**Benchtop double-sided lapping and polishing machine**

**Who it is for**
- Crystal, optics and materials laboratories that thin small batches of quartz, sapphire, silicon, ceramic or metal slices. Working one face at a time doubles the handling and warps thin slices.

**What it must do**
- Work both faces of four 50.8 mm slices in one run, from standard 0.28 mm wafers up to 12 mm blanks.
- Lower plate's speed adjustable up to at least 60 rpm. Sliding speed on the two faces equal within 5%.
- Faces parallel within 0.01 mm.
- Total load on the four slices adjustable from 40 N or less to 50 N or more.
- Fragile work comes off by sliding, never over a step. Getting ready for this takes at most 50 N by hand.
- Stops itself after a set time, up to 60 minutes.

**Limits**
- At most 800 mm wide and 600 mm deep over everything that sticks out, without hoses and mains lead.
- The edge that hands reach over is at most 550 mm above the bench.
- Mass at most 100 kg.

**Surroundings**
- 10 to 40 °C; water with alumina or diamond abrasive, pH 6 to 11.
- A blocked drain must not flood the inside.

**Connections**
- Single-phase 220 V, 50 Hz, 10 A, by an IEC C13 lead.
- Water to 3 bar by a 10 mm bore hose; waste by gravity through 30 mm bore hose.

**Safety**
- Emergency stop; resetting it restarts nothing.
- Drive gears and live parts reached only with a tool.

**Business**
- 120 a year. Factory cost below EUR 4,500.
- We are a small machine builder with machining, sheet-metal and welding shops. Local suppliers offer moulding, forging, die and sand casting, extrusion, stamping, printing, gear cutting, heat treatment and plating.

---

**Making both faces slide alike**

Four slices have to wander over two plates, so I put each in a thin toothed carrier that rolls between a sun gear and a standing ring. With module 1.5 and 56, 52 and 160 teeth, the carriers orbit at radius 81 mm. Equal spacing needs (56 + 160) to divide by their number: four works and five does not.

The pocket sits 8 mm off the carrier's centre. A slice then sweeps from radius 81 − 8 − 25.4 = 47.6 mm to 114.4 mm. I make the lapping faces run from 50 to 112.5 mm, so the work overhangs both edges and leaves no unworn ridge. That fixes the plates at 225 mm.

Lower plate, sun and upper plate each need their own speed. Three gear motors with three inverters would do it, but the cost limit speaks against buying everything three times, and the speeds could drift apart. I take one 550 W motor and three pinions on one countershaft. At 1,390 rpm a 20:1 worm reducer gives 69.5 rpm. Gears of 51:49 turn the lower plate at 72.3 rpm and 46:54 turn the sun at 59.2. A 30:30:50 train with an idler turns the upper plate at 41.7 the other way. The carriers orbit at 59.2 × 56/216 = 15.3 rpm. At the carriers' centres the lower face therefore slides at 57.0 rpm and the upper at 57.0.

**Three shafts up one hole**

An overhead column could drive the upper plate, but it would stand where the operator lifts that plate off. I nest the shafts instead. A tube on two 32011 taper rollers carries the lower plate, a second tube inside it carries the sun, and a 20 mm core shaft drives the upper plate. The inner two run in sintered bushes and stand on a bronze footstep screw, which sets their end play.

The motor gives 550 W / 146 rad/s = 3.8 N m. With the worm at 0.75 efficiency the countershaft gets 57 N m, and a jammed upper plate 90 N m. I allow peaks of half as much again. One of the tightest places is the core wheel on its 18 mm seat: 135 N m over two keys is 7,500 N each, on a flank of 11 × 2.5 mm, or 273 MPa, for which the wheel's C45 must be quenched and tempered (yield at least 370). One key would see 545 MPa and yield, so every keyed hub on the nested shafts has two. The driver's keyways get 234 MPa, more than the 205 or so of its stainless 304, so it must change to 420 like its shaft; the model doesn't have that yet.

**Keeping the rim low**

A motor standing under the spindle would save the worm. But only 188 mm lie between the floor sheet and the gear deck, and a frame 80 motor is 245 mm long. That alone would lift the rim from 490 to 547 mm, and the reducer that it still needs would take it past 550. So the motor lies flat. Front to back, its end would stand 26 mm outside the front panel; across the width it fits.

An iron base of the cabinet's 620 × 474 mm, only 20 mm thick, would weigh 42 kg before it carried anything. I weld a frame of box tube, with an 8 mm deck and a 10 mm gear deck. The countershaft and the lift rods are guided in both decks, so their seats are bored from above in one setting, after welding and stress relief. The upper countershaft bearing floats and takes up the remaining error in spacing.

**Pressing without forcing**

The upper plate must lie on the work, not be held parallel to the spindle. It is 15 mm of cast iron, and two stainless dogs take its drive from slots in the driver. Their tongues are only 8 mm high, so the plate can tilt. With its dogs and knobs it weighs 3.5 kg, or 34 N. Two loose steel rings add 2.4 kg, for 58 N in all.

Both plates are sand-cast, ground and lapped; the spindle housing is sand-cast too. Permanent metal moulds would have only 120 machines a year to pay for them.

**Getting a 0.2 mm carrier off**

The ring's teeth stand 12 mm above the lapping face, to hold thick work. Lifting a 0.2 mm carrier over them would bend it. A permanently low ring would lose the thick work. So the ring sinks: three rods carry it, springs hold it up, and a lever pushes it down and hooks into a slot in the left wall. The drop is 180 × sin 4.5° = 14 mm, which leaves the ring 2 mm below the plate.

At the bottom the springs push 159 N against 80 N of weight. The difference, 79 N × 180/525, is 27 N at the knob; with friction I estimate 33 N. The allowed width is what lets the lever be this long.

**Where the slurry goes**

The tub is welded from laser-cut and rolled 2 mm stainless 304, which needs no mould. Its floor falls 1.2° to the drain. An inner wall and three standpipes keep slurry from spindle and rods, under a slinger and cup-shaped boots. A second outlet, with its own hose, opens 17 mm below the standpipes' tops. The water line has a constant-flow washer for 2 l/min; I estimate that the second outlet passes 5.

The cover is one bent sheet, closed by two folded panels. Shafts, gears, table and ring support are turned, with hobbed or wire-cut teeth where needed. Motor, reducer, coupling, bearings, seals, inverter and controls are bought.

**Getting the gears past each other**

The spindle comes in from above as a finished cartridge, but its sun wheel (56 mm tip radius) must pass the plate pinion (53 mm) at 100 mm centres. It is lowered 11 mm to one side, then moved into mesh and on to its spigot. The pinions go on earlier, over the countershaft's end, while its bearing carrier waits 53 mm low. Then follow the gear guard, lift rods, gear motor, tub, lever, table, sun and ring. Electrics, floor, cover, hoses, panels and the inverter's frame come next, and plates and carriers last.

**Checking against the brief**

- Four slices: met for thin wafers, open for blanks until their carriers are drawn. For 0.28 mm wafers the carriers are 0.2 mm thick, but these would push a 12 mm blank only by its lowest edge. So five more sets go in the box, with the same outline: 0.4 and 0.8 mm in the same spring steel, and 1.5, 3 and 6 mm hobbed from glass-epoxy sheet. Every slice then has a carrier of at least half its thickness, and the 6 mm one fits the teeth, which stand 12 mm above the face. For 12 mm blanks the drive has room too, with the tongues' tops 15 mm below the driver's top.
- Speed: met, 72 rpm. Equal sliding: within 0.2% at the carriers' centres. Elsewhere the carriers' spin changes the lower face's speed more than the upper's: averaged over a slice and a carrier's turn, the lower slides 4.9% faster. That is too close to 5% to call met, so the average over a slice is to be tested. Plate gears of 50:50 would bring the two together.
- Parallel faces: to be tested.
- Load: met, 34 to 58 N.
- Sliding off: met, the ring 2 mm below a new plate's face. A lower plate worn more than that would miss it, so the manual has the plate replaced when its 1.5 mm deep slurry grooves have worn away, with the ring still 0.5 mm below. Hand force: estimated 33 N, to be tested.
- Timed stop: met, by a timer relay with a 60 minute range.
- Width: met, 726 mm from lever knob to overflow stub. Depth: met, 508 mm over emergency button and inlet.
- Rim: met, 490 mm.
- Mass: I budgeted 80 kg, but my estimates by module add up to 92 kg. Under 100 still; to be weighed, lid included.
- Slurry: to be tested, and the iron plates must be dried and oiled after each run. Aluminium's oxide film dissolves above about pH 9, so table, ring support and rod boots are stainless 304, 3.6 kg heavier than in aluminium. The lift springs push 16 N more for it, which leaves the hand force as it is.
- 10 to 40 °C: not shown. Motor and inverter warm the air inside, so it has to be measured at full load and 40 °C outside, and held against their ratings; if it is too hot, the casing needs more vents or a fan.
- Blocked drain: to be tested at 2 l/min.
- Connections: met, with a C14 inlet, a 10 mm barb and two 30 mm stubs, provided that the jointed hose's valve holds 3 bar when shut; its maker has to confirm that, or a metal valve replaces it. The second stub needs its own waste hose.
- Emergency stop: met. It drops the contactor and the run relay, so resetting it restarts nothing.
- Live parts: met, behind screwed covers. The inverter's clip-on front stands outside the panel, and I don't rely on its clips: a folded frame with four screws laps over front and keypad, which can lift 1 mm at most.
- Drive gears: met for the gear train, behind screwed covers; missed in the tub. There the plates and the carriers' teeth turn in the open, without an interlocked lid; I left it out for access, but they can draw fingers in. The tub must get one that breaks the emergency stop's circuit. Its hinge, its switch and the water hose's way past it have to be worked out, and so has its height: on 12 mm blanks the plate's knobs stand 45 mm above the rim. A run-down test decides whether it must also lock.
- Cost: not costed, which must be done before release. The single motor, the bought drive units and the lack of permanent moulds and dies serve it.

I set the inverter's current limit to the motor's rated 2.7 A, so that a jam trips it at about 57 N m: the coupling's spider is rated for 60, and a peak would reach 85. The 5% between rests on an estimated worm efficiency and leaves out the rotor's momentum, so the torque in a jam must be measured, and the limit lowered or the coupling enlarged to suit.

Not yet in the model that follows:
- Release waits for the lid.
- The five thicker carrier sets are not drawn: they take the 0.2 mm carrier's outline, in the thicknesses and materials given above.
- The driver is still of stainless 304 instead of 420, and the core wheel's C45 is not yet marked as quenched and tempered.

design.py (build123d, millimetres) builds the pieces and their assembly, and ends with product, the parts list, where each made piece names the folder of its shop programs. Its other words: bodies: what moves as one, the first standing still; joins: how the copies of a body hold; joints: a tree, each at 0 in the pose drawn; after: joints that move first; stops: copies that meet at the end of a range; couples: gears, screws, belts and cables; followers: pushed along until they touch; springs: their two ends; cables: drawn only; order: each copy with the way it comes from, and how far; show: about six seconds of the product at work; planet: wheels on a carrier; in_place: wound, tied or threaded where it sits; yearly: how many are made in a year; spec: the ratings, loads, sizes and flows of such a product; turn: leaves its place by turning; aside: pushed off its place meanwhile; drives: what moves each axis; tools: tool points with their payload; unit: two parts of one bought reducer or screw; harnesses: wires and cables with their ends, holds and runs, cut to length. Part 1 of 6:

FILE: design.py
"""Benchtop double-sided lapping and polishing machine: 225 plates, four carriers, one motor and three nested shafts."""
from collections import namedtuple
from functools import cache
from math import acos, copysign, cos, degrees, pi, radians, remainder, sin, sqrt, tan
from statistics import mean

from build123d import *


# ---------------------------------------------------------------- fits and standard sizes
SLIP = 0.02  # off the shaft, for a keyed or located seat
RUN = 0.05  # off the shaft, for a running fit
LOOSE = 0.1  # round a spacer or spigot
END_PLAY = 0.2
BALL_GRIP, ROLLER_GRIP = 0.01, 0.03  # interference of k5, m6 and N7 at the bearings
BALL_PLAY = 0.02  # H7, in which a ball bearing's outer ring slides
BUSH_GRIP, SEAL_GRIP = 0.05, 0.2  # bushes and seals come oversize
BUSH_ALLOWANCE = {10: 0.04, 16: 0.05, 20: 0.05, 35: 0.05}  # by the bore: it comes at E7, and closes to size as the bush is pressed in
SEAL_LEAD_ANGLE = 20  # DIN 3760, where a shaft enters a seal against its lip

# Screw holes, ISO 273
M4_CLEAR, M5_CLEAR, M6_CLEAR = 4.5, 5.5, 6.6
M8_CLEAR, M12_CLEAR, M30_CLEAR = 9, 12.5, 30.5
M4_COUNTERBORE, M6_COUNTERBORE = 8, 11
M4_SINK = 9  # for ISO 10642
CLINCH_HOLE = 5.4
RIVET_HOLE, RIVET_SINK = 6, 7  # for M4 rivet nuts
DRILL_POINT = 140

# Washers
M6_WASHER_T, M8_WASHER_T, M10_WASHER_T = 1.6, 1.6, 2
LOCK_WASHER_T, WIDE_WASHER_T, BONDED_T = 0.7, 1.6, 1

# Weld studs, ISO 13918 PT M6
STUD_L, STUD_FLANGE_D, STUD_FLANGE = 20, 7.5, 1

# Rivet nuts M4, as set
RIVET_HEAD_D, RIVET_HEAD = 9, 1
RIVET_BULGE_D, RIVET_BULGE, RIVET_THREAD = 8, 1.5, 5

# Threads, each with its lead-in and its relief at the shoulder
COARSE = {3: 0.5, 4: 0.7, 5: 0.8, 6: 1, 8: 1.25, 10: 1.5, 12: 1.75}
Thread = namedtuple("Thread", "d pitch lead relief width")
M6 = Thread(6, 1, 0.7, 4.6, 2)
M8 = Thread(8, 1.25, 0.9, 6.2, 2)
M10 = Thread(10, 1.5, 1, 8, 3)
M12_FINE = Thread(12, 1.25, 1.1, 10.2, 2.5)
M30_FINE = Thread(30, 1.5, 1.1, 27.8, 3)
M55_FINE = Thread(55, 2, 1.3, 52, 3)
G_QUARTER = 13.16  # ISO 228 G1/4

# Circlips: DIN 471 by the shaft, and DIN 472 for a 47 bore
Circlip = namedtuple("Circlip", "groove width thickness back")
CIRCLIPS = {17: Circlip(16.2, 1.1, 1, 21), 18: Circlip(17, 1.3, 1.2, 21.5), 20: Circlip(19, 1.3, 1.2, 23.5), 22: Circlip(21, 1.3, 1.2, 26.5),
            25: Circlip(23.9, 1.3, 1.2, 30), 32: Circlip(30.3, 1.6, 1.5, 38), 50: Circlip(47, 2.15, 2, 57)}
BORE_CIRCLIP = Circlip(49.5, 1.85, 1.75, 42)
CIRCLIP_END = 4

# Undercuts, DIN 509 E
UNDERCUT_W, UNDERCUT_DEPTH = 2.5, 0.3
UNDERCUT_R, UNDERCUT_ANGLE = 0.6, 15
UNDERCUT_RAMP = UNDERCUT_DEPTH / tan(radians(UNDERCUT_ANGLE))
LOW_SHOULDER = 0.8  # a lower shoulder has none

# Keys, DIN 6885: width, height and depth by the shaft; the tubes have low keys
KEYS = {17: (5, 5, 3), **dict.fromkeys((18, 19, 20, 22), (6, 6, 3.5)), 25: (8, 7, 4), 32: (6, 4, 2.5), 50: (6, 4, 2.5)}
KEYWAY_R, KEY_EDGE, KEY_PLAY = 0.5, 0.4, 0.3
SET_SCREW_L = 10

# Inside corners
ROOT_R, HUB_R, RECESS_R = 0.6, 1, 0.5

# ---------------------------------------------------------------- casing
CASE_W, CASE_D, CASE_H = 620, 474, 376
SHOULDER_R = 20
CASE_Z = 24  # height of the feet
CASE_TOP = CASE_Z + CASE_H
SHEET = 1.5  # also the inside bend radius
AXIS_X, AXIS_Y = 40, 12  # of the spindle

# Cover
LAP_PLAY = 0.75  # each side, for powder and bending; the panels hang on the cover by their top laps
COVER_X, COVER_TOP, COVER_D = CASE_W / 2 - SHEET - LAP_PLAY, CASE_TOP - SHEET, 467
COLLAR_D, COLLAR_H = 357, 10
PILLAR_CIRCLE = (370, 6, 30)  # a circle of holes: diameter, count, first angle
PILLAR_FLATS, PILLAR_H, PILLAR_THREAD = 10, 17, 9

# The panels' laps and their screws
LAP, LAP_SCREW, CORNER_SCREW = 16, 10, 25
BOTTOM_LAP_L = 606  # ends 3 short of the cover's walls
TOP_SCREW_X = [side * (CASE_W / 2 - CORNER_SCREW) for side in (-1, 0, 1)]
SIDE_SCREW_Z = [CASE_Z + CORNER_SCREW, CASE_Z + CASE_H / 2, CASE_TOP - CORNER_SCREW]
LAP_SCREW_Y = [side * (CASE_D / 2 - LAP_SCREW) for side in (-1, 1)]
SKIRT_SCREW_Z = 50
PANEL_SEAL_W, PANEL_SEAL_T = 6, 3

# Rear vents
VENT_W, REAR_VENT_L, REAR_VENT_Z = 5, 80, 290
REAR_VENTS = (100, 14, 4, 7)  # a grid: two pitches, two counts

# ---------------------------------------------------------------- frame
# Rails and posts
TUBE, TUBE_R, SIDE_RAIL_W = 30, 4, 50
RAIL_WALL, POST_WALL = 2, 3
RAIL_Z = 28  # the panels' bottom laps pass 1.5 under the floor sheet
RAIL_TOP = RAIL_Z + TUBE
SIDE_RAIL_X = COVER_X - SHEET - RIVET_HEAD - SIDE_RAIL_W / 2  # the cover touches only a nut's head
SIDE_RAIL_L = 438
POST_X, POST_Y = 110, 135

# Feet
FOOT_Y = (-185, 185)
FOOT_D, FOOT_H, FOOT_STUD = 36, 16, 20
FOOT_FLATS, FOOT_HEX_H = 13, 5
FOOT_BOSS_D, FOOT_HOLE = 16, 38

# Floor sheet
FLOOR_W, FLOOR_D, FLOOR_T = 2 * COVER_X - 5, COVER_D - 1, 1
FLOOR_Z, FLOOR_R = RAIL_Z - FLOOR_T, 3
FLOOR_VENT_X, FLOOR_VENT_L, FLOOR_VENTS = -90, 60, (16, 80, 14, 2)
FLOOR_SCREW_X, FLOOR_SCREW_Y = (-100, 100), (-150, 150)
FLOOR_SCREWS = ([(x, AXIS_Y + side * POST_Y) for side in (-1, 1) for x in FLOOR_SCREW_X]
                + [(side * SIDE_RAIL_X, y) for side in (-1, 1) for y in FLOOR_SCREW_Y])

# Deck
DECK_T, DECK_R = 8, 12
DECK_TOP = COVER_TOP - SHEET - PILLAR_H
DECK_Z = DECK_TOP - DECK_T
DECK_CORNERS = [(173, 99), (130, 155), (14, 198)]  # one quarter of its outline
DECK_WINDOW_D, DECK_WINDOW_R, DECK_WINDOW_ANGLES = 64, 125, (145, 250, 290)

# Gear deck
GEAR_DECK_TOP, GEAR_DECK_T = 226, 10
GEAR_DECK_Z = GEAR_DECK_TOP - GEAR_DECK_T
LANTERN_SEAT_D, LANTERN_SEAT_Z = 104, 218  # faced after welding, to size from the deck's top
GEAR_DECK_LEFT, GEAR_DECK_RIGHT, GEAR_DECK_D = -130, 150, 298
GEAR_DECK_WINDOWS = {(5, -110): (140, 50), (-60, 100): (60, 40)}  # for hands and cables: place and size
WINDOW_R = 15

# ---------------------------------------------------------------- drive
# Motor, IEC 80 B14
MOTOR_RPM = 1390
MOTOR_D, MOTOR_L, MOTOR_Z = 132, 245, 109
MOTOR_FLANGE_D, MOTOR_SPIGOT = 120, 80
MOTOR_CIRCLE, MOTOR_THREAD = (100, 4, 45), 12
MOTOR_FINS, FIN_L = 24, 150
COWL_D, COWL_L, GRILLE = 156, 70, (11, 45, 8, 2)
MOTOR_BOX, MOTOR_BOX_SCREWS = 86, 68
MOTOR_BOX_Z, MOTOR_BOX_REACH = -75, 115
GLAND_Y, GLAND_Z = -100, -14
MOTOR_KEY_AT = (9, 0, 21)

# Worm reducer, size 50
WORM_RATIO, WORM_CENTRES = 20, 50
REDUCER_FACE, REDUCER_HUB, REDUCER_SPIGOT = 43, 46, 70
REDUCER_INPUT, INPUT_FLANGE_T = 80, 8
REDUCER_CIRCLE, REDUCER_THREAD = (85, 4, 45), 22
REDUCER_MIDDLE, REDUCER_RIBS = (0, -13), (0, 14, 1, 9)
OIL_PLUG_AT = (30, -70)

# Spur gears: teeth of each pair, then sizes
PLATE_PINION, PLATE_WHEEL = 51, 49
SUN_PINION, SUN_WHEEL = 46, 54
CORE_PINION, IDLER, CORE_WHEEL = 30, 30, 50
MODULE, FACE_W, BACKLASH = 2, 16, 0.1
CORE_GEAR_Z, GEAR_PITCH = 232, 24
SUN_GEAR_Z = CORE_GEAR_Z + GEAR_PITCH
PLATE_GEAR_Z = SUN_GEAR_Z + GEAR_PITCH
PINION_BORE, PINION_LEAD, HUB_D = 22, 0.8, 34
PLATE_WHEEL_BORE, SUN_BORE, CORE_BORE = 50, 32, 18
WEB_CIRCLE, WEB_HOLE = (56, 6, 30), 16
KEY_L, SPINDLE_KEYS = 14, 2  # each hub on the three nested shafts has two keys

# Stub shaft and jaw coupling
STUB_D, STUB_WASHER_T = 25, 3
STUB_COLLAR_D, STUB_COLLAR_T = 32, 2
STUB_KEY_L, STUB_KEY_Z = 40, 15
COUPLING_D, COUPLING_BORE, COUPLING_KEY_L = 54, 25, 18
COUPLING_HUB, COUPLING_GAP, SPIDER_T = 20, 12, 11
JAW_BORE, JAW_PITCH, JAW_ANGLE = 33, 120, 40
COUPLING_Z = MOTOR_Z + REDUCER_HUB + STUB_COLLAR_T

# Countershaft
COUNTER_R, COUNTER_ANGLE = MODULE * (PLATE_PINION + PLATE_WHEEL) / 2, 30
COUNTER_Z = COUPLING_Z + COUPLING_HUB + COUPLING_GAP
COUNTER_COLLAR_D, COUNTER_NECK_D = 30, 21
PINION_KEY_L, PINION_KEY_Z = 56, SUN_GEAR_Z + FACE_W / 2  # its straight flanks bear 17, 16 and 17 long in the three pinions

# Idler stud
IDLER_R = MODULE * (IDLER + CORE_WHEEL) / 2
IDLER_ANGLE = COUNTER_ANGLE - degrees(acos(IDLER_R / COUNTER_R))  # the centres make a right angle at the idler
IDLER_FLATS, IDLER_THREAD = 27, 10
IDLER_PILOT, PILOT_SHORT = 10, 0.5  # a pilot ends inside its deck

# Lantern, which hangs the reducer under the gear deck
LANTERN_Z, LANTERN_BEARING_Z, LANTERN_TOP = MOTOR_Z + REDUCER_FACE, 213, 230
LANTERN_D, LANTERN_WAIST, LANTERN_SPIGOT = 102, 66, 56
LANTERN_FOOT, LANTERN_FLANGE, LANTERN_WEB = 12, 8, 3
LANTERN_BORE, LANTERN_OPENING, LANTERN_WINDOW = 56, 42, 14
LANTERN_CIRCLE = (88, 4, 0)
LANTERN_DROP = 53  # so much lower, the countershaft leaves room over its end for a pinion

# Ball bearing 6005, which locates the countershaft in the lantern
LANTERN_BEARING_BORE, LANTERN_BEARING_D, LANTERN_BEARING_W = 25, 47, 12
LANTERN_BEARING_RING = 32
SEAT_6005 = LANTERN_BEARING_BORE + BALL_GRIP

# Ball bearing 6003, which floats in its cup and so takes up the welded decks' spacing
CUP_BEARING_BORE, CUP_BEARING_D, CUP_BEARING_W = 17, 35, 10
CUP_BEARING_RING, BEARING_FLOAT = 22.8, 2
SEAT_6003 = CUP_BEARING_BORE + BALL_GRIP
CUP_D, CUP_FLOOR, CUP_OPENING = LANTERN_SPIGOT, 2, 30  # one bar bores both decks
CUP_FLANGE_D, CUP_FLANGE, CUP_CIRCLE = 80, 13, (68, 3, 30)
TOP_BEARING_Z = DECK_Z - CUP_FLANGE + CUP_FLOOR + BEARING_FLOAT  # the shaft ends 3 under the deck's top

# Gear guard, in two halves
GUARD_T, GUARD_H, GUARD_RELIEF = 1, 74, 1
GUARD_SPINDLE_HOLE, GUARD_SHAFT_HOLE = 116, 42  # no finger passes either; unscrewed, the halves have room to follow the spindle's side step
GUARD_X, GUARD_FRONT, GUARD_BACK = 146, -44, 109  # the open side, which the door closes
GUARD_CORNERS = [(GUARD_X, GUARD_BACK), (37, GUARD_BACK), (-64, 31), (-64, -31), (-28, -69), (GUARD_X, GUARD_FRONT)]
GUARD_SEAM, GUARD_SPLIT = [(GUARD_X, 84), (87, 50), (40, 40), (0, 0)], 3  # the halves part through both holes, and on to this corner
GUARD_TABS = {1: 35, 2: 31, 3: 26, 4: 104}  # the walls that have a tab, and how far along
TAB_W, TAB_L, TAB_SCREW = 20, 16, 10
DOOR_LAP = 18
DOOR_SCREWS = [(GUARD_X - DOOR_LAP / 2, y) for y in (96, -28)]

# ---------------------------------------------------------------- spindle
# Housing
HOUSING_Z, HOUSING_TOP = 310, 404
HOUSING_D, HOUSING_BORE = 106, 82
HOUSING_SPIGOT, HOUSING_SPIGOT_H = 130, 5
HOUSING_FLANGE_D, HOUSING_FLANGE, HOUSING_CIRCLE = 160, 12, (144, 6, 0)
SIDE_STEP, SIDE_STEP_ANGLE = 11, 180 + (COUNTER_ANGLE + IDLER_ANGLE) / 2  # off its spigot, the spindle moves so far aside, and its wheels rise past the pinions
HOUSING_SEAL_W, SEAL_W = 10, 7

# Grease line, from the nipple on the right wall to the housing
GREASE_Z, GREASE_THREAD, GREASE_HEAD = 346, 5.5, 12
GREASE_LINE_D, GREASE_LINE_BORE, GREASE_BENDS = 4, 2, [(-112, -59, 61), (-146, -151, 88)]
UNION_FLATS, UNION_L, UNION_GRIP = 10, 16, 10

# Taper rollers 32011, with their locknut and grease ring
ROLLER_BORE, ROLLER_D, ROLLER_W = 55, 90, 23
CONE_SEAT, CUP_SEAT = ROLLER_BORE + ROLLER_GRIP, ROLLER_D - ROLLER_GRIP
LOWER_SEAT_Z, UPPER_SEAT_Z, SEAT_OVERRUN = 331, 366, 2
LOCKNUT_D, LOCKNUT_H, LOCKNUT_SLOTS = 75, 11, 4
LOCKNUT_TOP = LOWER_SEAT_Z - ROLLER_W
GREASE_RING_D, GREASE_RING_H, GREASE_RING_T = 88, 5.4, 0.4

# Plate shaft, the outer tube
SHAFT_END = 6  # below a tube's gear wheel
PLATE_SHAFT_Z, PLATE_SHAFT_TOP = PLATE_GEAR_Z - SHAFT_END, 440
PLATE_SHAFT_WAIST, PLATE_SHAFT_BORE = 54, 37
SEAL_TRACK, TRACK_ENTRY = 70, 66  # the seal's lead-in begins at the roller cone's shoulder
PLATE_FLANGE_D, PLATE_FLANGE_Z = 90, HOUSING_TOP + 2
TOP_BUSH_Z, BUSH_L = 411, 20

# Sun shaft, the middle tube
SUN_SHAFT_Z, SUN_SEAT_Z, SUN_SHAFT_TOP = SUN_GEAR_Z - SHAFT_END, 442, 458.5
SUN_JOURNAL, SUN_SHAFT_BORE = 35, 21
SUN_BUSH_D, SUN_SEAL_D = 39, 47
SUN_KEY_Z, SUN_SCREW_Z = 450, 446.5
LOWER_THRUST_D, UPPER_THRUST_D, UPPER_THRUST_BORE = 34, 50, 33.6

# Core shaft, which drives the upper plate
CORE_SHAFT_Z, CORE_SHAFT_TOP = CORE_GEAR_Z - CIRCLIP_END, 518
JOURNAL, BUSH_D = 20, 23
DRIVER_BORE, DRIVER_SEAT_TOP = 17, 495
DRIVER_KEY_L, DRIVER_KEY_Z = 22, 483

# Footstep screw, on which core shaft and sun shaft stand
FOOTSTEP_L, FOOTSTEP_FLATS, FOOTSTEP_HEAD = 26, 17, 7

# Plate table and slinger
TABLE_D, TABLE_BORE, TABLE_Z = 200, 56, 420
TABLE_SPIGOT_H, TABLE_CIRCLE, SHORT_THREAD = 3, (72, 6, 0), 8
WELL_D, WELL_Z = 83, 426
CHANNELS, CHANNEL_W = (3, 30), 10
O_RING_Z, O_RING_GROOVE_D, O_RING_GROOVE_W = 423, 59.2, 2.6
PIN_CIRCLE, PIN_THREAD = (160, 3, 90), 9.5  # the heads of three cap screws drive the lower plate
PIN_SOCKET, SOCKET_DEPTH = 9, 7
SLINGER_D, SLINGER_BORE, SLINGER_CIRCLE = 195, 100, (120, 3, 90)
SLINGER_H, SLINGER_T = 22, 4

# The ground diameters of each shaft
COUNTER_SEATS = (SEAT_6003, SEAT_6005, COUPLING_BORE - SLIP, PINION_BORE - SLIP)
STUB_SEATS = (STUB_D - SLIP, COUPLING_BORE - SLIP)
IDLER_SEATS = (JOURNAL - RUN, IDLER_PILOT - SLIP)
PLATE_SEATS = (CONE_SEAT, SEAL_TRACK, TABLE_BORE - SLIP, PLATE_WHEEL_BORE - SLIP)
SUN_SEATS = (SUN_JOURNAL - RUN, SUN_BORE - SLIP)
CORE_SEATS = (JOURNAL - RUN, SEAT_6003, CORE_BORE - SLIP, DRIVER_BORE - SLIP)

# ---------------------------------------------------------------- lapping head
PLATE_D, PLATE_BORE, UPPER_T = 225, 90, 15
LAP_BORE, LAP_RELIEF = 100, 3  # the lapping faces begin at this diameter

# Lower plate, and the slurry's way through both plates
LOWER_Z, LOWER_T = 434, 20
LAP_Z = LOWER_Z + LOWER_T
GROOVES, GROOVE_W, GROOVE_DEPTH = (12, 15), 2, 1.5
GUTTER_R, GUTTER_W, GUTTER_DEPTH = 68, 16, 3
TROUGH_R, TROUGH_START, TROUGH_ANGLE = 55, 27, 126  # between the dogs, the gutter widens into the weights' bore
FEED_CIRCLE, FEED_D = (140, 6, 15), 5

# Plate lifters, which screw into the lower plate, and their rack on the right wall
LIFTERS, LIFTER_D, LIFTER_L = 2, 8, 40
LIFTER_CIRCLE = (206, LIFTERS, GROOVES[1])  # on two slurry grooves and outside the table, so the holes rinse through
LIFTER_SEAT_D, LIFTER_SEAT_DEPTH = 8.5, 4  # the thread begins well under the 1.5 that the plate may wear
RACK_AT, RACK_W, RACK_REACH, RACK_R = (-100, 320), 60, 26, 8
RACK_HOLE, RACK_HOLES = 8.5, [(16, -15), (16, 15)]

WAFER_D, WAFER_T, WAFER_FLAT = 50.8, 0.28, 15.9
CARRIERS, CARRIER_T = 4, 0.2
POCKET_D, POCKET_OFFSET = 51.3, 8  # the work runs 2.4 over the faces' inner edge and 1.9 over the outer, so they wear flat
SLURRY_HOLE, SLURRY_R, SLURRY_ANGLES = 5, 30, (150, 180, 210)
UPPER_Z = LAP_Z + WAFER_T
UPPER_TOP = UPPER_Z + UPPER_T

# Sun, carriers and ring
HEAD_MODULE = 1.5
SUN_TEETH, CARRIER_TEETH, RING_TEETH = 56, 52, 160
ORBIT_R = HEAD_MODULE * (SUN_TEETH + CARRIER_TEETH) / 2
ORBIT_RATIO = SUN_TEETH / (SUN_TEETH + RING_TEETH)
SUN_TOP = 466  # the dogs clear it until the plates have worn 3
SUN_Z, SUN_TEETH_Z, SUN_HUB_D = 435, 450, 66
SUN_SKIRT_BORE, CORE_SEAL_D = 59, 40
DAM_D, DAM_BORE, DAM_TOP = 48, 41, 472  # round the core shaft's seal
RING_D, RING_Z, RING_TOP = 271, 448, 466
RING_CIRCLE = (256, 6, 45)
RING_THREAD = 8.5
SUPPORT_D, SUPPORT_BORE = 280, 234
SUPPORT_Z, SUPPORT_TOP = 434, 460

# Weights
WEIGHT_T, WEIGHT_SPLIT, WEIGHT_BORE = 11, 161, 124
WEIGHT_PLAY, WEIGHT_EDGE = 0.4, 0.8
WEIGHT_RELIEF_D, WEIGHT_RELIEF_H = 148, 1.5
REBATE_D, REBATE_H, REBATE_PLAY = 217, 1.5, 0.3  # centres the outer weight

# Driver and its cap
DRIVER_Z, DRIVER_D, DRIVER_H, DRIVER_ANGLE = 470, 76, 34, 38
DRIVER_SLOT, SLOT_DEPTH = 12, 6
LEAD_ANGLE, SLOT_LEAD, SLOT_LEAD_R = 30, 3, 1
LABYRINTH_R, LABYRINTH_W, LABYRINTH_DEPTH = 22, 8, 4
CAP_D, CAP_H, CAP_R = 34, 21, 2
CAP_VENT = 4
CAP_NECK_D, CAP_NECK = 16.5, 7
CAP_THREAD, CAP_CORE, CAP_DEPTH = 23, 8.5, 26

# Drive dogs and their knobs
DOG_W, DOG_T, DOG_H = 31, 15, 24
DOG_R, DOG_CORNER, DOG_FILLET = 42, 2, 4.5
DOG_SCREWS, DOG_COUNTERBORE = [(51, -10), (51, 10)], 5
DOG_THREAD = 7.5
TONGUE_H, TONGUE_LEAD, TONGUE_PLAY = 8, 1.5, 0.5
KNOB_R, STEM_D, STEM_H = 48.5, 10, 8.5
BALL_D, BALL_FLAT = 22, 10
KNOB_STUD, KNOB_THREAD = 10, 12

# ---------------------------------------------------------------- tub and water
TUB_D, TUB_TOP, TUB_T = 350, 490, 2
RIM_WIRE = 4

# The tub's floor
TUB_SEAL_T, TUB_SEAL_H = 3, 4
TUB_STUD_CIRCLE, TUB_EARTH_ANGLE, STUD_HOLE = (320, 4, 0), 240, 8.5
TUB_BASE_BORE, TUB_FALL = 300, 1.2  # the floor falls so many degrees toward the drain
TUB_FLOOR_Z = DECK_TOP + TUB_T + TUB_D / 2 * sin(radians(TUB_FALL))
INNER_WALL_D, INNER_WALL_TOP = 168, 414
STANDPIPE_D, STANDPIPE_TOP = 22, 413
SPIGOT_R, SPIGOT_ANGLE = 155, 110
SPIGOT_D, SPIGOT_Z, SPIGOT_HOLE, SPIGOT_NOTCH = 25, 345, 34, 31
SPIGOT_TOP = DECK_TOP + 2 * TUB_T  # in the floor's hole, just under its lowest edge

# Overflow, and its hose to a stub of its own on the right wall
OVERFLOW_ANGLE, OVERFLOW_BORE, OVERFLOW_TOP = 70, 20, 418
OVERFLOW_PORT, OVERFLOW_Z = 14, 403
OUTFALL_Z, OUTFALL_BENDS = 200, [(-91, 2, 12), (-160, 4, 36)]

# Drain and water inlet on the left wall
PORT_Y, DRAIN_Z, PORT_PITCH = 180, 100, 48
INLET_Z = DRAIN_Z + PORT_PITCH
PORT_L, PORT_FLANGE = 32, 5
DRAIN_D, DRAIN_BORE, DRAIN_FLANGE_D = 30, 24, 44
DRAIN_GROOVES, DRAIN_GROOVE_D, DRAIN_GROOVE_W = (13, 21), 28.5, 2
BARB_D, BARB_ROOT_D, BARB_TIP_D = 11.5, 9.5, 9
BARBS, BARB_NECK, BARB_LAND = (11, 18, 25), 2, 0.5
BARB_FLATS, WATER_BORE = 17, 5

# Pads that stiffen the cover behind the fittings
PAD_W, PAD_T, PAD_R = 60, 3, 10

# Hoses inside the casing
DRAIN_SHANK, DRAIN_TAIL, DRAIN_GRIP = 14, 37, 22
DRAIN_HOSE_D, DRAIN_BENDS = 31, [(170, 6, 22), (274, 6, 122)]
WATER_SHANK, WATER_TAIL, WATER_GRIP = 12, 28, 15
WATER_HOSE_D, WATER_HOSE_BORE, WATER_BENDS = 12, 8, [(135, -6, 60)]
BEAD_D, BEAD_L, CLIP_W = 8.8, 3, 7

# Bulkhead, valve and jointed hose
TAP_X, TAP_Y = -147, 169
BULKHEAD_D, BULKHEAD_H = 20, 15
PORT_CORE, PORT_THREAD, PORT_DEPTH = 11.8, 9, 11.5
REGULATOR_BORE, REGULATOR_T = 3, 3.5
VALVE_ANGLE, PLUG_Z, VALVE_H = 300, 13.5, 26.5
LINK_PITCH, NOZZLE_L = 14, 32
LINK_BALL_R, LINK_NECK_R, LINK_BORE_R = 6, 4.2, 3
HOSE_RUN = [(188, 70), (189, 66), (190, 72), (227, 74), (277, 59), (290, 36), (291, 24), (294, 4), (296, -3), (306, -21),
            (314, -28), (311, -31), (292, -31), (281, -13)]  # heading and rise of each link; the last is the nozzle
HOSE_AIMED = {"hose swivel.turn": 23, "hose swivel.lean": 7}  # from 0.8 l/min, the jet then falls into the upper plate's troughs

# ---------------------------------------------------------------- ring lift
# Rods, yoke and springs
ROD_CIRCLE = (260, 3, 90)
ROD_Z, ROD_SCREW_Z, ROD_TAP = 190, 441, 13  # the tail is longer than the free spring
ROD_D, TAIL_D, TOMMY_D = 16, 10, 4
GUIDE_WALL = 3
BOOT_D, BOOT_BORE = 29, 24
BOOT_H, BOOT_T = 26, 3
YOKE_Z, YOKE_T = 320, 8
YOKE_D, YOKE_BORE, YOKE_R = 172, 138, 4
YOKE_ARM_W, YOKE_BAR_W = 30, 24
SPRING_D, SPRING_WIRE, SPRING_COILS = 14, 1.4, 18
SPRING_L, SPRING_FREE = 83, 115
SPRING_Z = GEAR_DECK_TOP + GUIDE_WALL
TAIL_TOP = SPRING_Z + SPRING_L + M10_WASHER_T

# Fork and its pivots
FORK_L, FORK_H, FORK_T = 256, 24, 6
FORK_BEND, FORK_PLAY = 50, 0.6
FORK_Y = POST_Y - TUBE / 2 - M10_WASHER_T - FORK_PLAY
LOBE_ARM, LOBE_R = 180, 12
PIVOT_X, PIVOT_Z = AXIS_X + POST_X, 344
PIVOT_D, PIVOT_BUSH_D = 10, 12
PIVOT_GRIP = TUBE + M10_WASHER_T + FORK_T + 2 * FORK_PLAY

# Headed pins for DIN 6799 clips
PIN_RIM, PIN_HEAD_H = 2.5, 3
PIN_GROOVE, PIN_END = 1, 3.5
PIVOT_CLIP_T, CLEVIS_CLIP_T = 1, 0.7

# Clevis and arm
ARM, ARM_L, ARM_EYE = 16, 170, 10
ROD_THREAD, ARM_THREAD = 14, 16
CLEVIS_W, CLEVIS_PIN_D = 25, 8
CLEVIS_REACH, CLEVIS_NOSE = 21, 14
CLEVIS_STEP, CLEVIS_THROAT = 9, 12
CLEVIS_GAP, CLEVIS_GRIP = ARM + END_PLAY, 2 * ARM + END_PLAY
CLEVIS_X = PIVOT_X - FORK_L - CLEVIS_REACH

# Lever and its gate in the left wall
LEVER_Z, LEVER_D, LEVER_BALL_X = 304, 8, -375
LEVER_L = CLEVIS_X - ARM_L - LEVER_BALL_X - BALL_FLAT
GATE_W, GATE_TOP, GATE_BOTTOM = 9, 308, 262
HOOK_Y, HOOK_TOP = 19.5, 268
LEVER_DOWN, LEVER_HOOKED, LEVER_ASIDE = 5.27, 4.5, 6  # degrees
RING_DROP = LOBE_ARM * sin(radians(LEVER_DOWN))

# Stop screw, which sets the ring's height
STOP_X, LUG_Z = -322, 330
LUG_R, LUG_T, LUG_HOLE = 25, 4, 11
BOSS_D, BOSS_H = 18, 15
STOP_L, STOP_SHANK, STOP_TIP_D = 73, 55, 6
STOP_HEAD_D, STOP_HEAD_H = 23, 7
BRAKE_D, BRAKE_L = 3, 3
BRAKE_TIP_D, BRAKE_TIP_L = 1.6, 0.8
STOP_TRAVEL = LEVER_Z + LEVER_D / 2 + STOP_SHANK - LUG_Z - LUG_T

# ---------------------------------------------------------------- controls: x and z on the front panel
CONTROL_ROW = 245
START_AT, STOP_AT, TIMER_AT = (-137, CONTROL_ROW), (-59, CONTROL_ROW), (35, CONTROL_ROW)
SPEED_AT, EMERGENCY_AT = (37, 186), (-234, 131)
ROCKER_AT, INVERTER_AT = (171, 97), (162, 252)

# Name plates and legend tags
LABEL_T, LABEL_R = 0.5, 1
TITLE_AT, TITLE_SIZE = (-117, 353.5), (327, 52)
CHART_AT, CHART_SIZE = (261, 241.5), (74, 120)
MAKER_AT, MAKER_SIZE = (188, 54.5), (193, 41)
NOTICE_AT, NOTICE_SIZE = (20, 230), (14, 78)  # on the left wall
TAG_SIZE = (26, 10)
TAGS_AT = [(x, z + rise) for (x, z), rise in ((START_AT, -36), (STOP_AT, -36), (TIMER_AT, -36), (SPEED_AT, -24), (ROCKER_AT, 22))]

# Push buttons, in IEC 60947-5-1 holes
BUTTON_D, BUTTON_HOLE = 24, 22.3
BEZEL_D, BEZEL_H, BEZEL_RIBS = 28, 12, 20
BEZEL_FOOT_D, BEZEL_FOOT_H = 30, 4
DISC_D, DISC_T = 60, 1.5
BARREL_D, BARREL_L = 22, 16
BLOCK_H, BLOCK_ENTRY, BLOCK_PITCH = 38, 36, 10
NORMALLY_OPEN, NORMALLY_CLOSED = -1, 1  # a block's lower and upper pair of terminals

# Timer, in an IEC 61554 cut-out, and speed knob
TIMER_W, TIMER_LAMPS = 48, (38, 38, 2, 2)
TIMER_HOLE, TIMER_DEPTH = 45, 72
TICKS, TICK_R, DIAL_SWEEP = 11, 19.5, 280
FLUTES, FLUTE_R = 12, 10
SPEED_HOLE, SPEED_D, SPEED_DEPTH = 8.3, 24, 14
PEG_X, PEG_HOLE = -10.5, 3  # keeps the potentiometer from turning

# Inverter
INVERTER_W, INVERTER_H, INVERTER_PROUD = 68, 126, 17
INVERTER_HOLE = (INVERTER_W + 1.5, INVERTER_H + 1.5)
INVERTER_FLUTES, INVERTER_FLAP, INVERTER_SEAM = (-30, -27.5, -25), -47, 7
INVERTER_CATCH_X, INVERTER_CATCHES, INVERTER_NOTCH = -8, (INVERTER_W, 64, 2, 2), 6
KEYPAD_AT, KEYPAD_W, KEYPAD_H = (0, 4), 40, 66
DISPLAY_AT, DISPLAY_SIZE = (0, 23.5), (30, 16)
KEYS_AT, KEY_GRID = (0, 4.5), (10, 8, 3, 2)
KEYPAD_KNOB_AT = (-6, -14.5)

# Inverter frame, which is screwed to the panel over the clip-on front
FRAME_T, FRAME_PLAY, FRAME_FOOT, FRAME_LAP = 1, 1, 14, 2
FRAME_END_W, FRAME_END_Z = 56, INVERTER_SEAM + 3
FRAME_SCREWS = [(x, y) for x in (-44, 44) for y in (-50, 50)]
FRAME_SEATS = [(INVERTER_AT[0] + x, INVERTER_AT[1] + y) for x, y in FRAME_SCREWS]

# ---------------------------------------------------------------- electrics
# The inverter's back and its bracket
BRACKET_SIZE, BRACKET_T, BRACKET_R = (76, 152), 5, 4
BRACKET_Y = AXIS_Y - POST_Y - TUBE / 2
BRACKET_LEG, BRACKET_SCREW_Z = 152, (128, 164)
BRACKET_HOLE = 7  # sets the inverter 1.5 each way, to the middle of the panel's window
INVERTER_DEPTH = CASE_D / 2 + BRACKET_Y - BRACKET_T
INVERTER_FOOT, INVERTER_SCREWS = 5.5, [(-26, 68), (26, -68)]
INVERTER_POLES, INVERTER_PITCH, INVERTER_ENTRY = 8, 7.5, 22
INVERTER_VENT_Z, INVERTER_VENTS = -58, (6, INVERTER_H, 9, 2)

# Screen clamps on the bracket: the motor cable's on a wing that is folded forward, the speed cable's on a tab beside the inverter
MOTOR_CABLE_D, SPEED_CABLE_D = 7.5, 4.4
CLAMP_W, CLAMP_T, CLAMP_REACH = 10, 0.8, 10  # the reach is from the screw to the cable
WING_X, WING_H, WING_L, WING_SCREW = 177, 24, 32, 24
CLAMP_TAB_AT, CLAMP_TAB_SIZE, CLAMP_TAB_SCREW = (-44, 48), (40, 20), (-56, 48)

# Mains inlet IEC 60320 C14, as seen from behind, and rocker switch
MAINS_AT, MAINS_HOLE = (-240, 100), (27.4, 19.8)
MAINS_PINS = [(-7, -2), (7, -2), (0, 2)]
MAINS_DEPTH, MAINS_FLANGE, MAINS_PITCH = 18, 3, 8
ROCKER_HOLE, ROCKER_DEPTH = (22, 28), 20
ROCKER_PITCH, ROCKER_ROW, BLADE_L = 11, 7, 8

# Electric plate, with its ear on the post
CHASSIS_W, CHASSIS_H, CHASSIS_T = 156, 266, 2
CHASSIS_X, CHASSIS_Y = -172, BRACKET_Y + TUBE - CHASSIS_T
CHASSIS_SCREW_X = (-60, 60)
EAR_X, EAR_ROW, EAR_W = AXIS_X - POST_X - TUBE / 2, 236, 24
TERMINAL_ROW, DEVICE_ROW, DIN_L = 66, 184, 140

# Devices on the rails: place, then width, height, depth and poles
FUSE_X, FUSE = -55, (17.5, 78, 66, 1)
CONTACTOR_X, CONTACTOR = -18, (45, 58, 62, 5)
RELAY_X, RELAY = 24, (29, 72, 68, 4)
TERMINAL = (6, 44, 46, 1)
END_CLAMP_W, WIRE_ENTRY, UPPER_TIER = 6, 22, 38

# Terminals from the left: the rail joins the first group, a bridge each of the others
EARTH_TERMINALS, LIVE_TERMINALS, NEUTRAL_TERMINALS = 4, 2, 3
TERMINALS = LIVE_TERMINALS + NEUTRAL_TERMINALS

# Earth studs
EARTH_AT, PANEL_EARTH_AT = (-42, 20), (-185, 200)
COVER_EARTH_AT, REAR_EARTH_AT = (185, 100), (-245, 70)
FLOOR_EARTH_AT = (175, -180)
RING_LUG_T = 0.8

CUT = Mode.SUBTRACT
ON = (Align.CENTER, Align.CENTER, Align.MIN)
UNDER = (Align.CENTER, Align.CENTER, Align.MAX)


# ================================================================ sketches and features that pieces share
def polar(radius, angle):
    return radius * cos(radians(angle)), radius * sin(radians(angle))


def spots(diameter, count, first, about=(0, 0)):
    """The places on a circle of holes."""
    return [(about[0] + x, about[1] + y) for x, y in (polar(diameter / 2, first + 360 * k / count) for k in range(count))]


def level(z, up=1):
    """A face at height z that looks up, or down."""
    return Pos(0, 0, z) if up > 0 else Pos(0, 0, z) * Rot(0, 180, 0)


def outline(*points, plane=Plane.XZ):
    with BuildSketch(plane) as sketch:
        with BuildLine():
            Polyline(*points, close=True)
        make_face()
    return sketch.sketch


def stepped(start, *steps, edge=0.5, zero=0, ground=()):
    """Half section of a turned body: each step is a diameter, the height at which it ends and, on a thread or seat, its lead-in.
    Outside corners are chamfered, and the ground diameters are undercut at their shoulders."""
    points, roots, radii = [(0, start)], [], [0, *(step[0] / 2 for step in steps), 0]
    for k, (d, end, *lead) in enumerate(steps):
        r = d / 2
        for z, inward, beside in ((start, 1, radii[k]), (end, -1, radii[k + 2])):
            if d in ground and beside - r > LOW_SHOULDER:
                corner = [(r - UNDERCUT_DEPTH, z), (r - UNDERCUT_DEPTH, z + inward * (UNDERCUT_W - UNDERCUT_RAMP)), (r, z + inward * UNDERCUT_W)]
                roots.append((r - UNDERCUT_DEPTH, z - zero, 0))
            else:
                size = max(min(*lead, r - beside), 0) if lead else edge * (r - beside > 4 * edge)
                corner = [(r - size, z), (r, z + inward * size)]
            points += corner[::inward]
        start = end
    with BuildSketch(Plane.XZ) as section:
        Polygon(*dict.fromkeys((round(r, 4), z - zero) for r, z in points + [(0, start)]), align=None)
        for root in roots:
            fillet(section.vertices().sort_by_distance(root)[0], UNDERCUT_R)
    return section.sketch


def thread_below(size, shoulder):
    """The steps of a thread and its relief under a shoulder."""
    return (size.d, shoulder - size.width, size.lead), (size.relief, shoulder)


def thread_above(size, shoulder, tip):
    return (size.relief, shoulder + size.width), (size.d, tip, size.lead)


def groove_below(shaft, z, play=SLIP):
    """The steps of a shaft's end and the groove of a circlip that bears at z."""
    return (shaft - play, z - CIRCLIPS[shaft].width), (CIRCLIPS[shaft].groove, z)


def groove_above(shaft, z):
    return (CIRCLIPS[shaft].groove, z + CIRCLIPS[shaft].width), (shaft - RUN, z + CIRCLIP_END)


def seal_lead(track, entry, z):
    """The cone that opens a seal's lip: from the entry's diameter at z, up to the track."""
    revolve(outline((entry / 2, z), (track / 2, z), (track / 2, z + (track - entry) / 2 / tan(radians(SEAL_LEAD_ANGLE)))), mode=CUT)


def bored(start, *steps, lead=0.3, zero=0):
    """Half section of a stepped through bore, with a lead-in at both mouths."""
    points = []
    for d, end in steps:
        points += [(d / 2, start), (d / 2, end)]
        start = end
    (r0, z0), (r1, z1) = points[0], points[-1]
    if lead:
        points = [(r0 + lead, z0), (r0, z0 + lead), *points[1:-1], (r1, z1 - lead), (r1 + lead, z1)]
    return outline(*[(r, z - zero) for r, z in [(0, z0), *points, (0, z1)]])


def annulus(outside, inside, plane=Plane.XY):
    with BuildSketch(plane) as sketch:
        Circle(outside / 2)
        Circle(inside / 2, mode=CUT)
    return sketch.sketch


def hexagon(flats, z=0):
    with BuildSketch(Plane.XY.offset(z)) as sketch:
        RegularPolygon(flats / 2, 6, major_radius=False)
    return sketch.sketch


def hex_body(flats, height):
    """A length of hexagon bar with its corners turned off."""
    with BuildPart() as body:
        extrude(hexagon(flats), height)
        revolve(stepped(0, (1.2 * flats, height, 0.11 * flats)), mode=Mode.INTERSECT)
    return body.part


def rounded(width, height, radius, z=0, at=(0, 0)):
    with BuildSketch(Plane.XY.offset(z)) as sketch:
        with Locations(at):
            RectangleRounded(width, height, radius)
    return sketch.sketch


def box_section(plane, width, wall):
    with BuildSketch(plane) as sketch:
        RectangleRounded(width, TUBE, TUBE_R)
        RectangleRounded(width - 2 * wall, TUBE - 2 * wall, TUBE_R - wall, mode=CUT)
    return sketch.sketch


def folded(plane, thickness, *points):
    """Section of a sheet along its middle line, with bends of an inside radius of one thickness."""
    with BuildSketch(plane) as section:
        with BuildLine():
            FilletPolyline(*points, radius=1.5 * thickness)
        trace(line_width=thickness)
    return section.sketch


def toothed(module, teeth, z=0, internal=False):
    """Involute outline, 20 degrees, with a tooth on +x; internal: the opening of a ring gear, with a gap on +x."""
    pitch, pressure, step = module * teeth / 2, radians(20), 360 / teeth
    base = pitch * cos(pressure)
    outer, inner = (pitch + 1.25 * module, pitch - module) if internal else (pitch + module, pitch - 1.25 * module)
    thickness = pi * module / 2 + (BACKLASH if internal else -BACKLASH)

    def half(r):
        roll = acos(min(base / r, 1))
        return degrees(thickness / (2 * pitch) + tan(pressure) - pressure - tan(roll) + roll)

    falling = [polar(r, half(r)) for r in (outer, pitch, inner)]
    rising = [polar(r, step - half(r)) for r in (inner, pitch, outer)]
    with BuildSketch() as sector:
        with BuildLine():
            Polyline(rising[-1], (0, 0), polar(outer, -half(outer)))
            RadiusArc(polar(outer, -half(outer)), falling[0], -outer)
            ThreePointArc(*falling)
            RadiusArc(falling[-1], rising[0], -inner)
            ThreePointArc(*rising)
        make_face()
        if not internal:
            fillet(sector.vertices().sort_by_distance((0, 0, 0))[1:3], ROOT_R)
    return Face(Wire([Location((0, 0, z), (0, 0, k * step)) * arc for k in range(teeth) for arc in sector.edges().filter_by(GeomType.CIRCLE)]))


def drill(face, points, diameter, depth):
    with Locations(face), Locations(*points):
        Cylinder(diameter / 2, depth, align=UNDER, mode=CUT)


def tap_blind(face, points, size, depth):
    """A blind thread; its core hole is three pitches deeper and ends in the drill's point."""
    core, floor = round(size - COARSE[size], 1), depth + 3 * COARSE[size]
    drill(face, points, size, depth)
    drill(face, points, core, floor)
    with Locations(face * level(-floor)), Locations(*points):
        Cone(0, core / 2, core / 2 / tan(radians(DRILL_POINT / 2)), align=UNDER, mode=CUT)


def rivet_seat(face, points, wall):
    """The hole of a flush rivet nut."""
    drill(face, points, RIVET_HOLE, wall)
    with Locations(face), Locations(*points):
        Cone(RIVET_HOLE / 2, RIVET_SINK / 2, (RIVET_SINK - RIVET_HOLE) / 2, align=UNDER, mode=CUT)


def key_body(shaft, length, plane):
    width, height, _ = KEYS[shaft]
    with BuildPart() as body:
        with BuildSketch(plane):
            SlotOverall(length, width, rotation=90)
        extrude(amount=height)
    return body.part


def keyseat(shaft, length, z, count=1):
    with BuildPart(mode=Mode.PRIVATE) as seat:
        add(key_body(shaft, length, Plane((shaft / 2 - KEYS[shaft][2], 0, z), (0, 1, 0), (1, 0, 0))))
        fillet(seat.edges().group_by(Axis.X)[0], KEYWAY_R)
    with PolarLocations(0, count):
        add(seat.part, mode=CUT)


def rim(body, diameter, z):
    """The round edge of that size at that height."""
    return [edge for edge in body.edges().filter_by(GeomType.CIRCLE) if abs(2 * edge.radius - diameter) + (edge.arc_center - (0, 0, z)).length < 0.001]


def keyway_size(shaft):
    """How far a hub's keyway reaches from the axis, and its width."""
    width, height, depth = KEYS[shaft]
    return shaft / 2 - depth + height + KEY_PLAY, width


def keyway(shaft, start, end, count=1):
    reach, width = keyway_size(shaft)
    for middle in spots(reach, count, 0):
        extrude(rounded(reach, width, KEYWAY_R, start, middle), end - start, mode=CUT)


def on_side(side, y=0, z=0, x=COVER_X):
    """A place on the left (-1) or right (1) wall, looking outward."""
    return Pos(side * x, y, z) * Rot(0, side * 90, 0)


COUNTER_AT, IDLER_AT, SPIGOT_AT = polar(COUNTER_R, COUNTER_ANGLE), polar(IDLER_R, IDLER_ANGLE), polar(SPIGOT_R, SPIGOT_ANGLE)
TUB_EARTH_AT, OVERFLOW_AT = polar(TUB_STUD_CIRCLE[0] / 2, TUB_EARTH_ANGLE), polar(SPIGOT_R, OVERFLOW_ANGLE)
CENTRE = [(0, 0)]
HOUSING_PORT = on_side(1, 0, GREASE_Z - HOUSING_Z, HOUSING_D / 2)
WING_SEAT = on_side(1, CLAMP_REACH - BRACKET_LEG, WING_SCREW, WING_X - INVERTER_AT[0])
GUARD_SIDES = [(Vector(a), Vector(b) - Vector(a)) for a, b in zip(GUARD_CORNERS, GUARD_CORNERS[1:])]
GUARD_WALLS = [Plane(corner, side.cross(Vector(0, 0, 1)), -side) for corner, side in GUARD_SIDES]  # x outward, y up
GUARD_SCREWS = [tuple(GUARD_WALLS[wall].from_local_coords((TAB_SCREW, 0, -along)))[:2] for wall, along in GUARD_TABS.items()]


# ================================================================ frame
def make_side_rail():
    with BuildPart() as rail:
        extrude(box_section(Plane.XZ, SIDE_RAIL_W, RAIL_WALL), SIDE_RAIL_L / 2, both=True)
        drill(level(TUBE / 2), [(0, y) for y in FOOT_Y], FOOT_BOSS_D, TUBE)
        rivet_seat(level(-TUBE / 2, -1), [(0, y) for y in FLOOR_SCREW_Y], RAIL_WALL)
        drill(on_side(1, 0, SKIRT_SCREW_Z - RAIL_Z - TUBE / 2, SIDE_RAIL_W / 2), CENTRE, RIVET_HOLE, RAIL_WALL)
    return rail.part


def make_rear_rail():
    with BuildPart() as rail:
        extrude(box_section(Plane.YZ, TUBE, RAIL_WALL), SIDE_RAIL_X - SIDE_RAIL_W / 2, both=True)
        rivet_seat(level(-TUBE / 2, -1), [(x, 0) for x in FLOOR_SCREW_X], RAIL_WALL)
    return rail.part


def make_front_rail():
    with BuildPart() as rail:
        add(make_rear_rail())
        rivet_seat(level(TUBE / 2), [(CHASSIS_X + x, 0) for x in CHASSIS_SCREW_X], RAIL_WALL)
    return rail.part


def make_post():
    with BuildPart() as post:
        extrude(box_section(Plane.XY, TUBE, POST_WALL), DECK_Z - RAIL_TOP)
        rivet_seat(on_side(-1, 0, EAR_ROW, TUBE / 2), CENTRE, POST_WALL)  # takes the electric plate's ear, and vents the tube for welding
    return post.part


def make_pivot_post():
    with BuildPart() as post:
        extrude(box_section(Plane.XY, TUBE, POST_WALL), DECK_Z - RAIL_TOP)
        drill(Plane.XZ.offset(TUBE / 2), [(0, PIVOT_Z - RAIL_TOP)], PIVOT_D, TUBE)
        rivet_seat(Plane.XZ.offset(TUBE / 2), [(0, z - RAIL_TOP) for z in BRACKET_SCREW_Z], POST_WALL)
    return post.part


def make_foot_boss():
    with BuildPart() as boss:
        revolve(stepped(0, (FOOT_BOSS_D - RUN, TUBE)))
        revolve(bored(0, (M8.d, TUBE)), mode=CUT)
    return boss.part


def make_deck():
    top, half = level(DECK_T), DECK_CORNERS + [(-x, y) for x, y in DECK_CORNERS[::-1]]
    with BuildPart() as deck:
        with BuildSketch() as plan:
            Polygon(*half, *[(-x, -y) for x, y in half], align=None)
            fillet(plan.vertices(), DECK_R)
        extrude(amount=DECK_T)
        drill(top, [polar(DECK_WINDOW_R, angle) for angle in DECK_WINDOW_ANGLES], DECK_WINDOW_D, DECK_T)
        drill(top, CENTRE, HOUSING_SPIGOT, DECK_T)
        drill(top, spots(*HOUSING_CIRCLE) + spots(*PILLAR_CIRCLE), 6, DECK_T)
        drill(top, [COUNTER_AT], CUP_D, DECK_T)
        drill(top, spots(*CUP_CIRCLE, COUNTER_AT), 5, DECK_T)
        drill(top, spots(*ROD_CIRCLE), ROD_D + 2 * GUIDE_WALL, DECK_T)
        drill(top, spots(*TUB_STUD_CIRCLE) + [TUB_EARTH_AT], STUD_HOLE, DECK_T)
        drill(top, [SPIGOT_AT, OVERFLOW_AT], SPIGOT_HOLE, DECK_T)
    return deck.part

def make_gear_deck():
    top = level(GEAR_DECK_T)
    with BuildPart() as deck:
        with BuildSketch():
            Rectangle(2 * POST_X - TUBE, GEAR_DECK_D)
            with Locations((GEAR_DECK_LEFT, 0)):
                RectangleRounded(GEAR_DECK_RIGHT - GEAR_DECK_LEFT, 2 * POST_Y - TUBE, TUBE_R, align=(Align.MIN, Align.CENTER))
            for place, size in GEAR_DECK_WINDOWS.items():
                with Locations(place):
                    RectangleRounded(*size, WINDOW_R, mode=CUT)
        extrude(amount=GEAR_DECK_T)
        drill(top, CENTRE, M12_FINE.d, GEAR_DECK_T)
        drill(top, [COUNTER_AT], LANTERN_SPIGOT, GEAR_DECK_T)
        drill(Pos(*COUNTER_AT) * level(0, -1), CENTRE, LANTERN_SEAT_D, LANTERN_SEAT_Z - GEAR_DECK_Z)
        drill(top, spots(*LANTERN_CIRCLE, COUNTER_AT), 6, GEAR_DECK_T)
        drill(top, [IDLER_AT], IDLER_PILOT, GEAR_DECK_T)
        drill(top, spots(*ROD_CIRCLE), TAIL_D + 2 * GUIDE_WALL, GEAR_DECK_T)
        drill(top, GUARD_SCREWS, 4, GEAR_DECK_T)
    return deck.part


def make_floor_sheet():
    with BuildPart() as floor:
        with BuildSketch():
            RectangleRounded(FLOOR_W, FLOOR_D, FLOOR_R)
            with Locations((FLOOR_VENT_X, AXIS_Y)), GridLocations(*FLOOR_VENTS):  # air for the motor
                SlotOverall(FLOOR_VENT_L, VENT_W, rotation=90, mode=CUT)
        extrude(amount=FLOOR_T)
        drill(level(FLOOR_T), [(side * SIDE_RAIL_X, y) for side in (-1, 1) for y in FOOT_Y], FOOT_HOLE, FLOOR_T)
        drill(level(FLOOR_T), FLOOR_SCREWS, M4_CLEAR, FLOOR_T)
    return floor.part


def make_foot():
    with BuildPart() as foot:
        Cone(FOOT_D / 2, FOOT_D / 2 - 3, FOOT_H, align=ON)
        fillet(foot.edges().filter_by(GeomType.CIRCLE), 1.5)
        extrude(hexagon(FOOT_FLATS, FOOT_H), FOOT_HEX_H)
        Cylinder(4, RAIL_Z + FOOT_STUD, align=ON)
    return foot.part


# ================================================================ casing
def arch(inset, side=CASE_W / 2, top=CASE_TOP):
    """The casing's outline as seen from the front, so far inside the panels' edge or the cover's."""
    with BuildSketch(Plane.XZ) as sketch:
        with Locations((0, CASE_Z)):
            Rectangle(2 * (side - inset), top - CASE_Z - inset, align=(Align.CENTER, Align.MIN))
        fillet(sketch.vertices().group_by(Axis.Y)[-1], SHOULDER_R - inset)
    return sketch.sketch


def make_cover():
    top = level(COVER_TOP)
    with BuildPart() as cover:
        extrude(arch(0, COVER_X, COVER_TOP), COVER_D / 2, both=True)
        extrude(arch(SHEET, COVER_X, COVER_TOP), COVER_D / 2, both=True, mode=CUT)
        drill(top, [(AXIS_X, AXIS_Y)], COLLAR_D - 2 * SHEET, SHEET)
        drill(top, spots(*PILLAR_CIRCLE, (AXIS_X, AXIS_Y)), M4_CLEAR, SHEET)
        drill(top, [(TAP_X, TAP_Y)], M12_CLEAR, SHEET)
        drill(top, [(x, y) for x in TOP_SCREW_X for y in LAP_SCREW_Y], CLINCH_HOLE, SHEET)
        for side in (-1, 1):
            drill(on_side(side, 0, SKIRT_SCREW_Z), CENTRE, M5_CLEAR, SHEET)
            for z in SIDE_SCREW_Z:
                drill(on_side(side, 0, z), [(0, y) for y in LAP_SCREW_Y], CLINCH_HOLE, SHEET)
        for side, z in ((-1, DRAIN_Z), (1, OUTFALL_Z)):  # drain and inlet; on the right, overflow and grease nipple
            drill(on_side(side, PORT_Y, z), CENTRE, M30_CLEAR, SHEET)
            drill(on_side(side, PORT_Y, z + PORT_PITCH), CENTRE, M12_CLEAR, SHEET)
        with BuildSketch(Plane.YZ.offset(-COVER_X)):  # the lever's gate: down, back, and up into the hook
            for y, end in ((AXIS_Y, GATE_TOP), (AXIS_Y + HOOK_Y, HOOK_TOP)):
                with Locations((y, (GATE_BOTTOM + end) / 2)):
                    SlotCenterToCenter(end - GATE_BOTTOM, GATE_W, rotation=90)
            with Locations((AXIS_Y + HOOK_Y / 2, GATE_BOTTOM)):
                Rectangle(HOOK_Y, GATE_W)
        extrude(amount=SHEET, mode=CUT)
    return cover.part


@cache
def make_tube(outside, inside, length):
    with BuildPart() as tube:
        extrude(annulus(outside, inside), length)
    return tube.part


def make_cover_collar():
    return make_tube(COLLAR_D, COLLAR_D - 2 * SHEET, COLLAR_H)
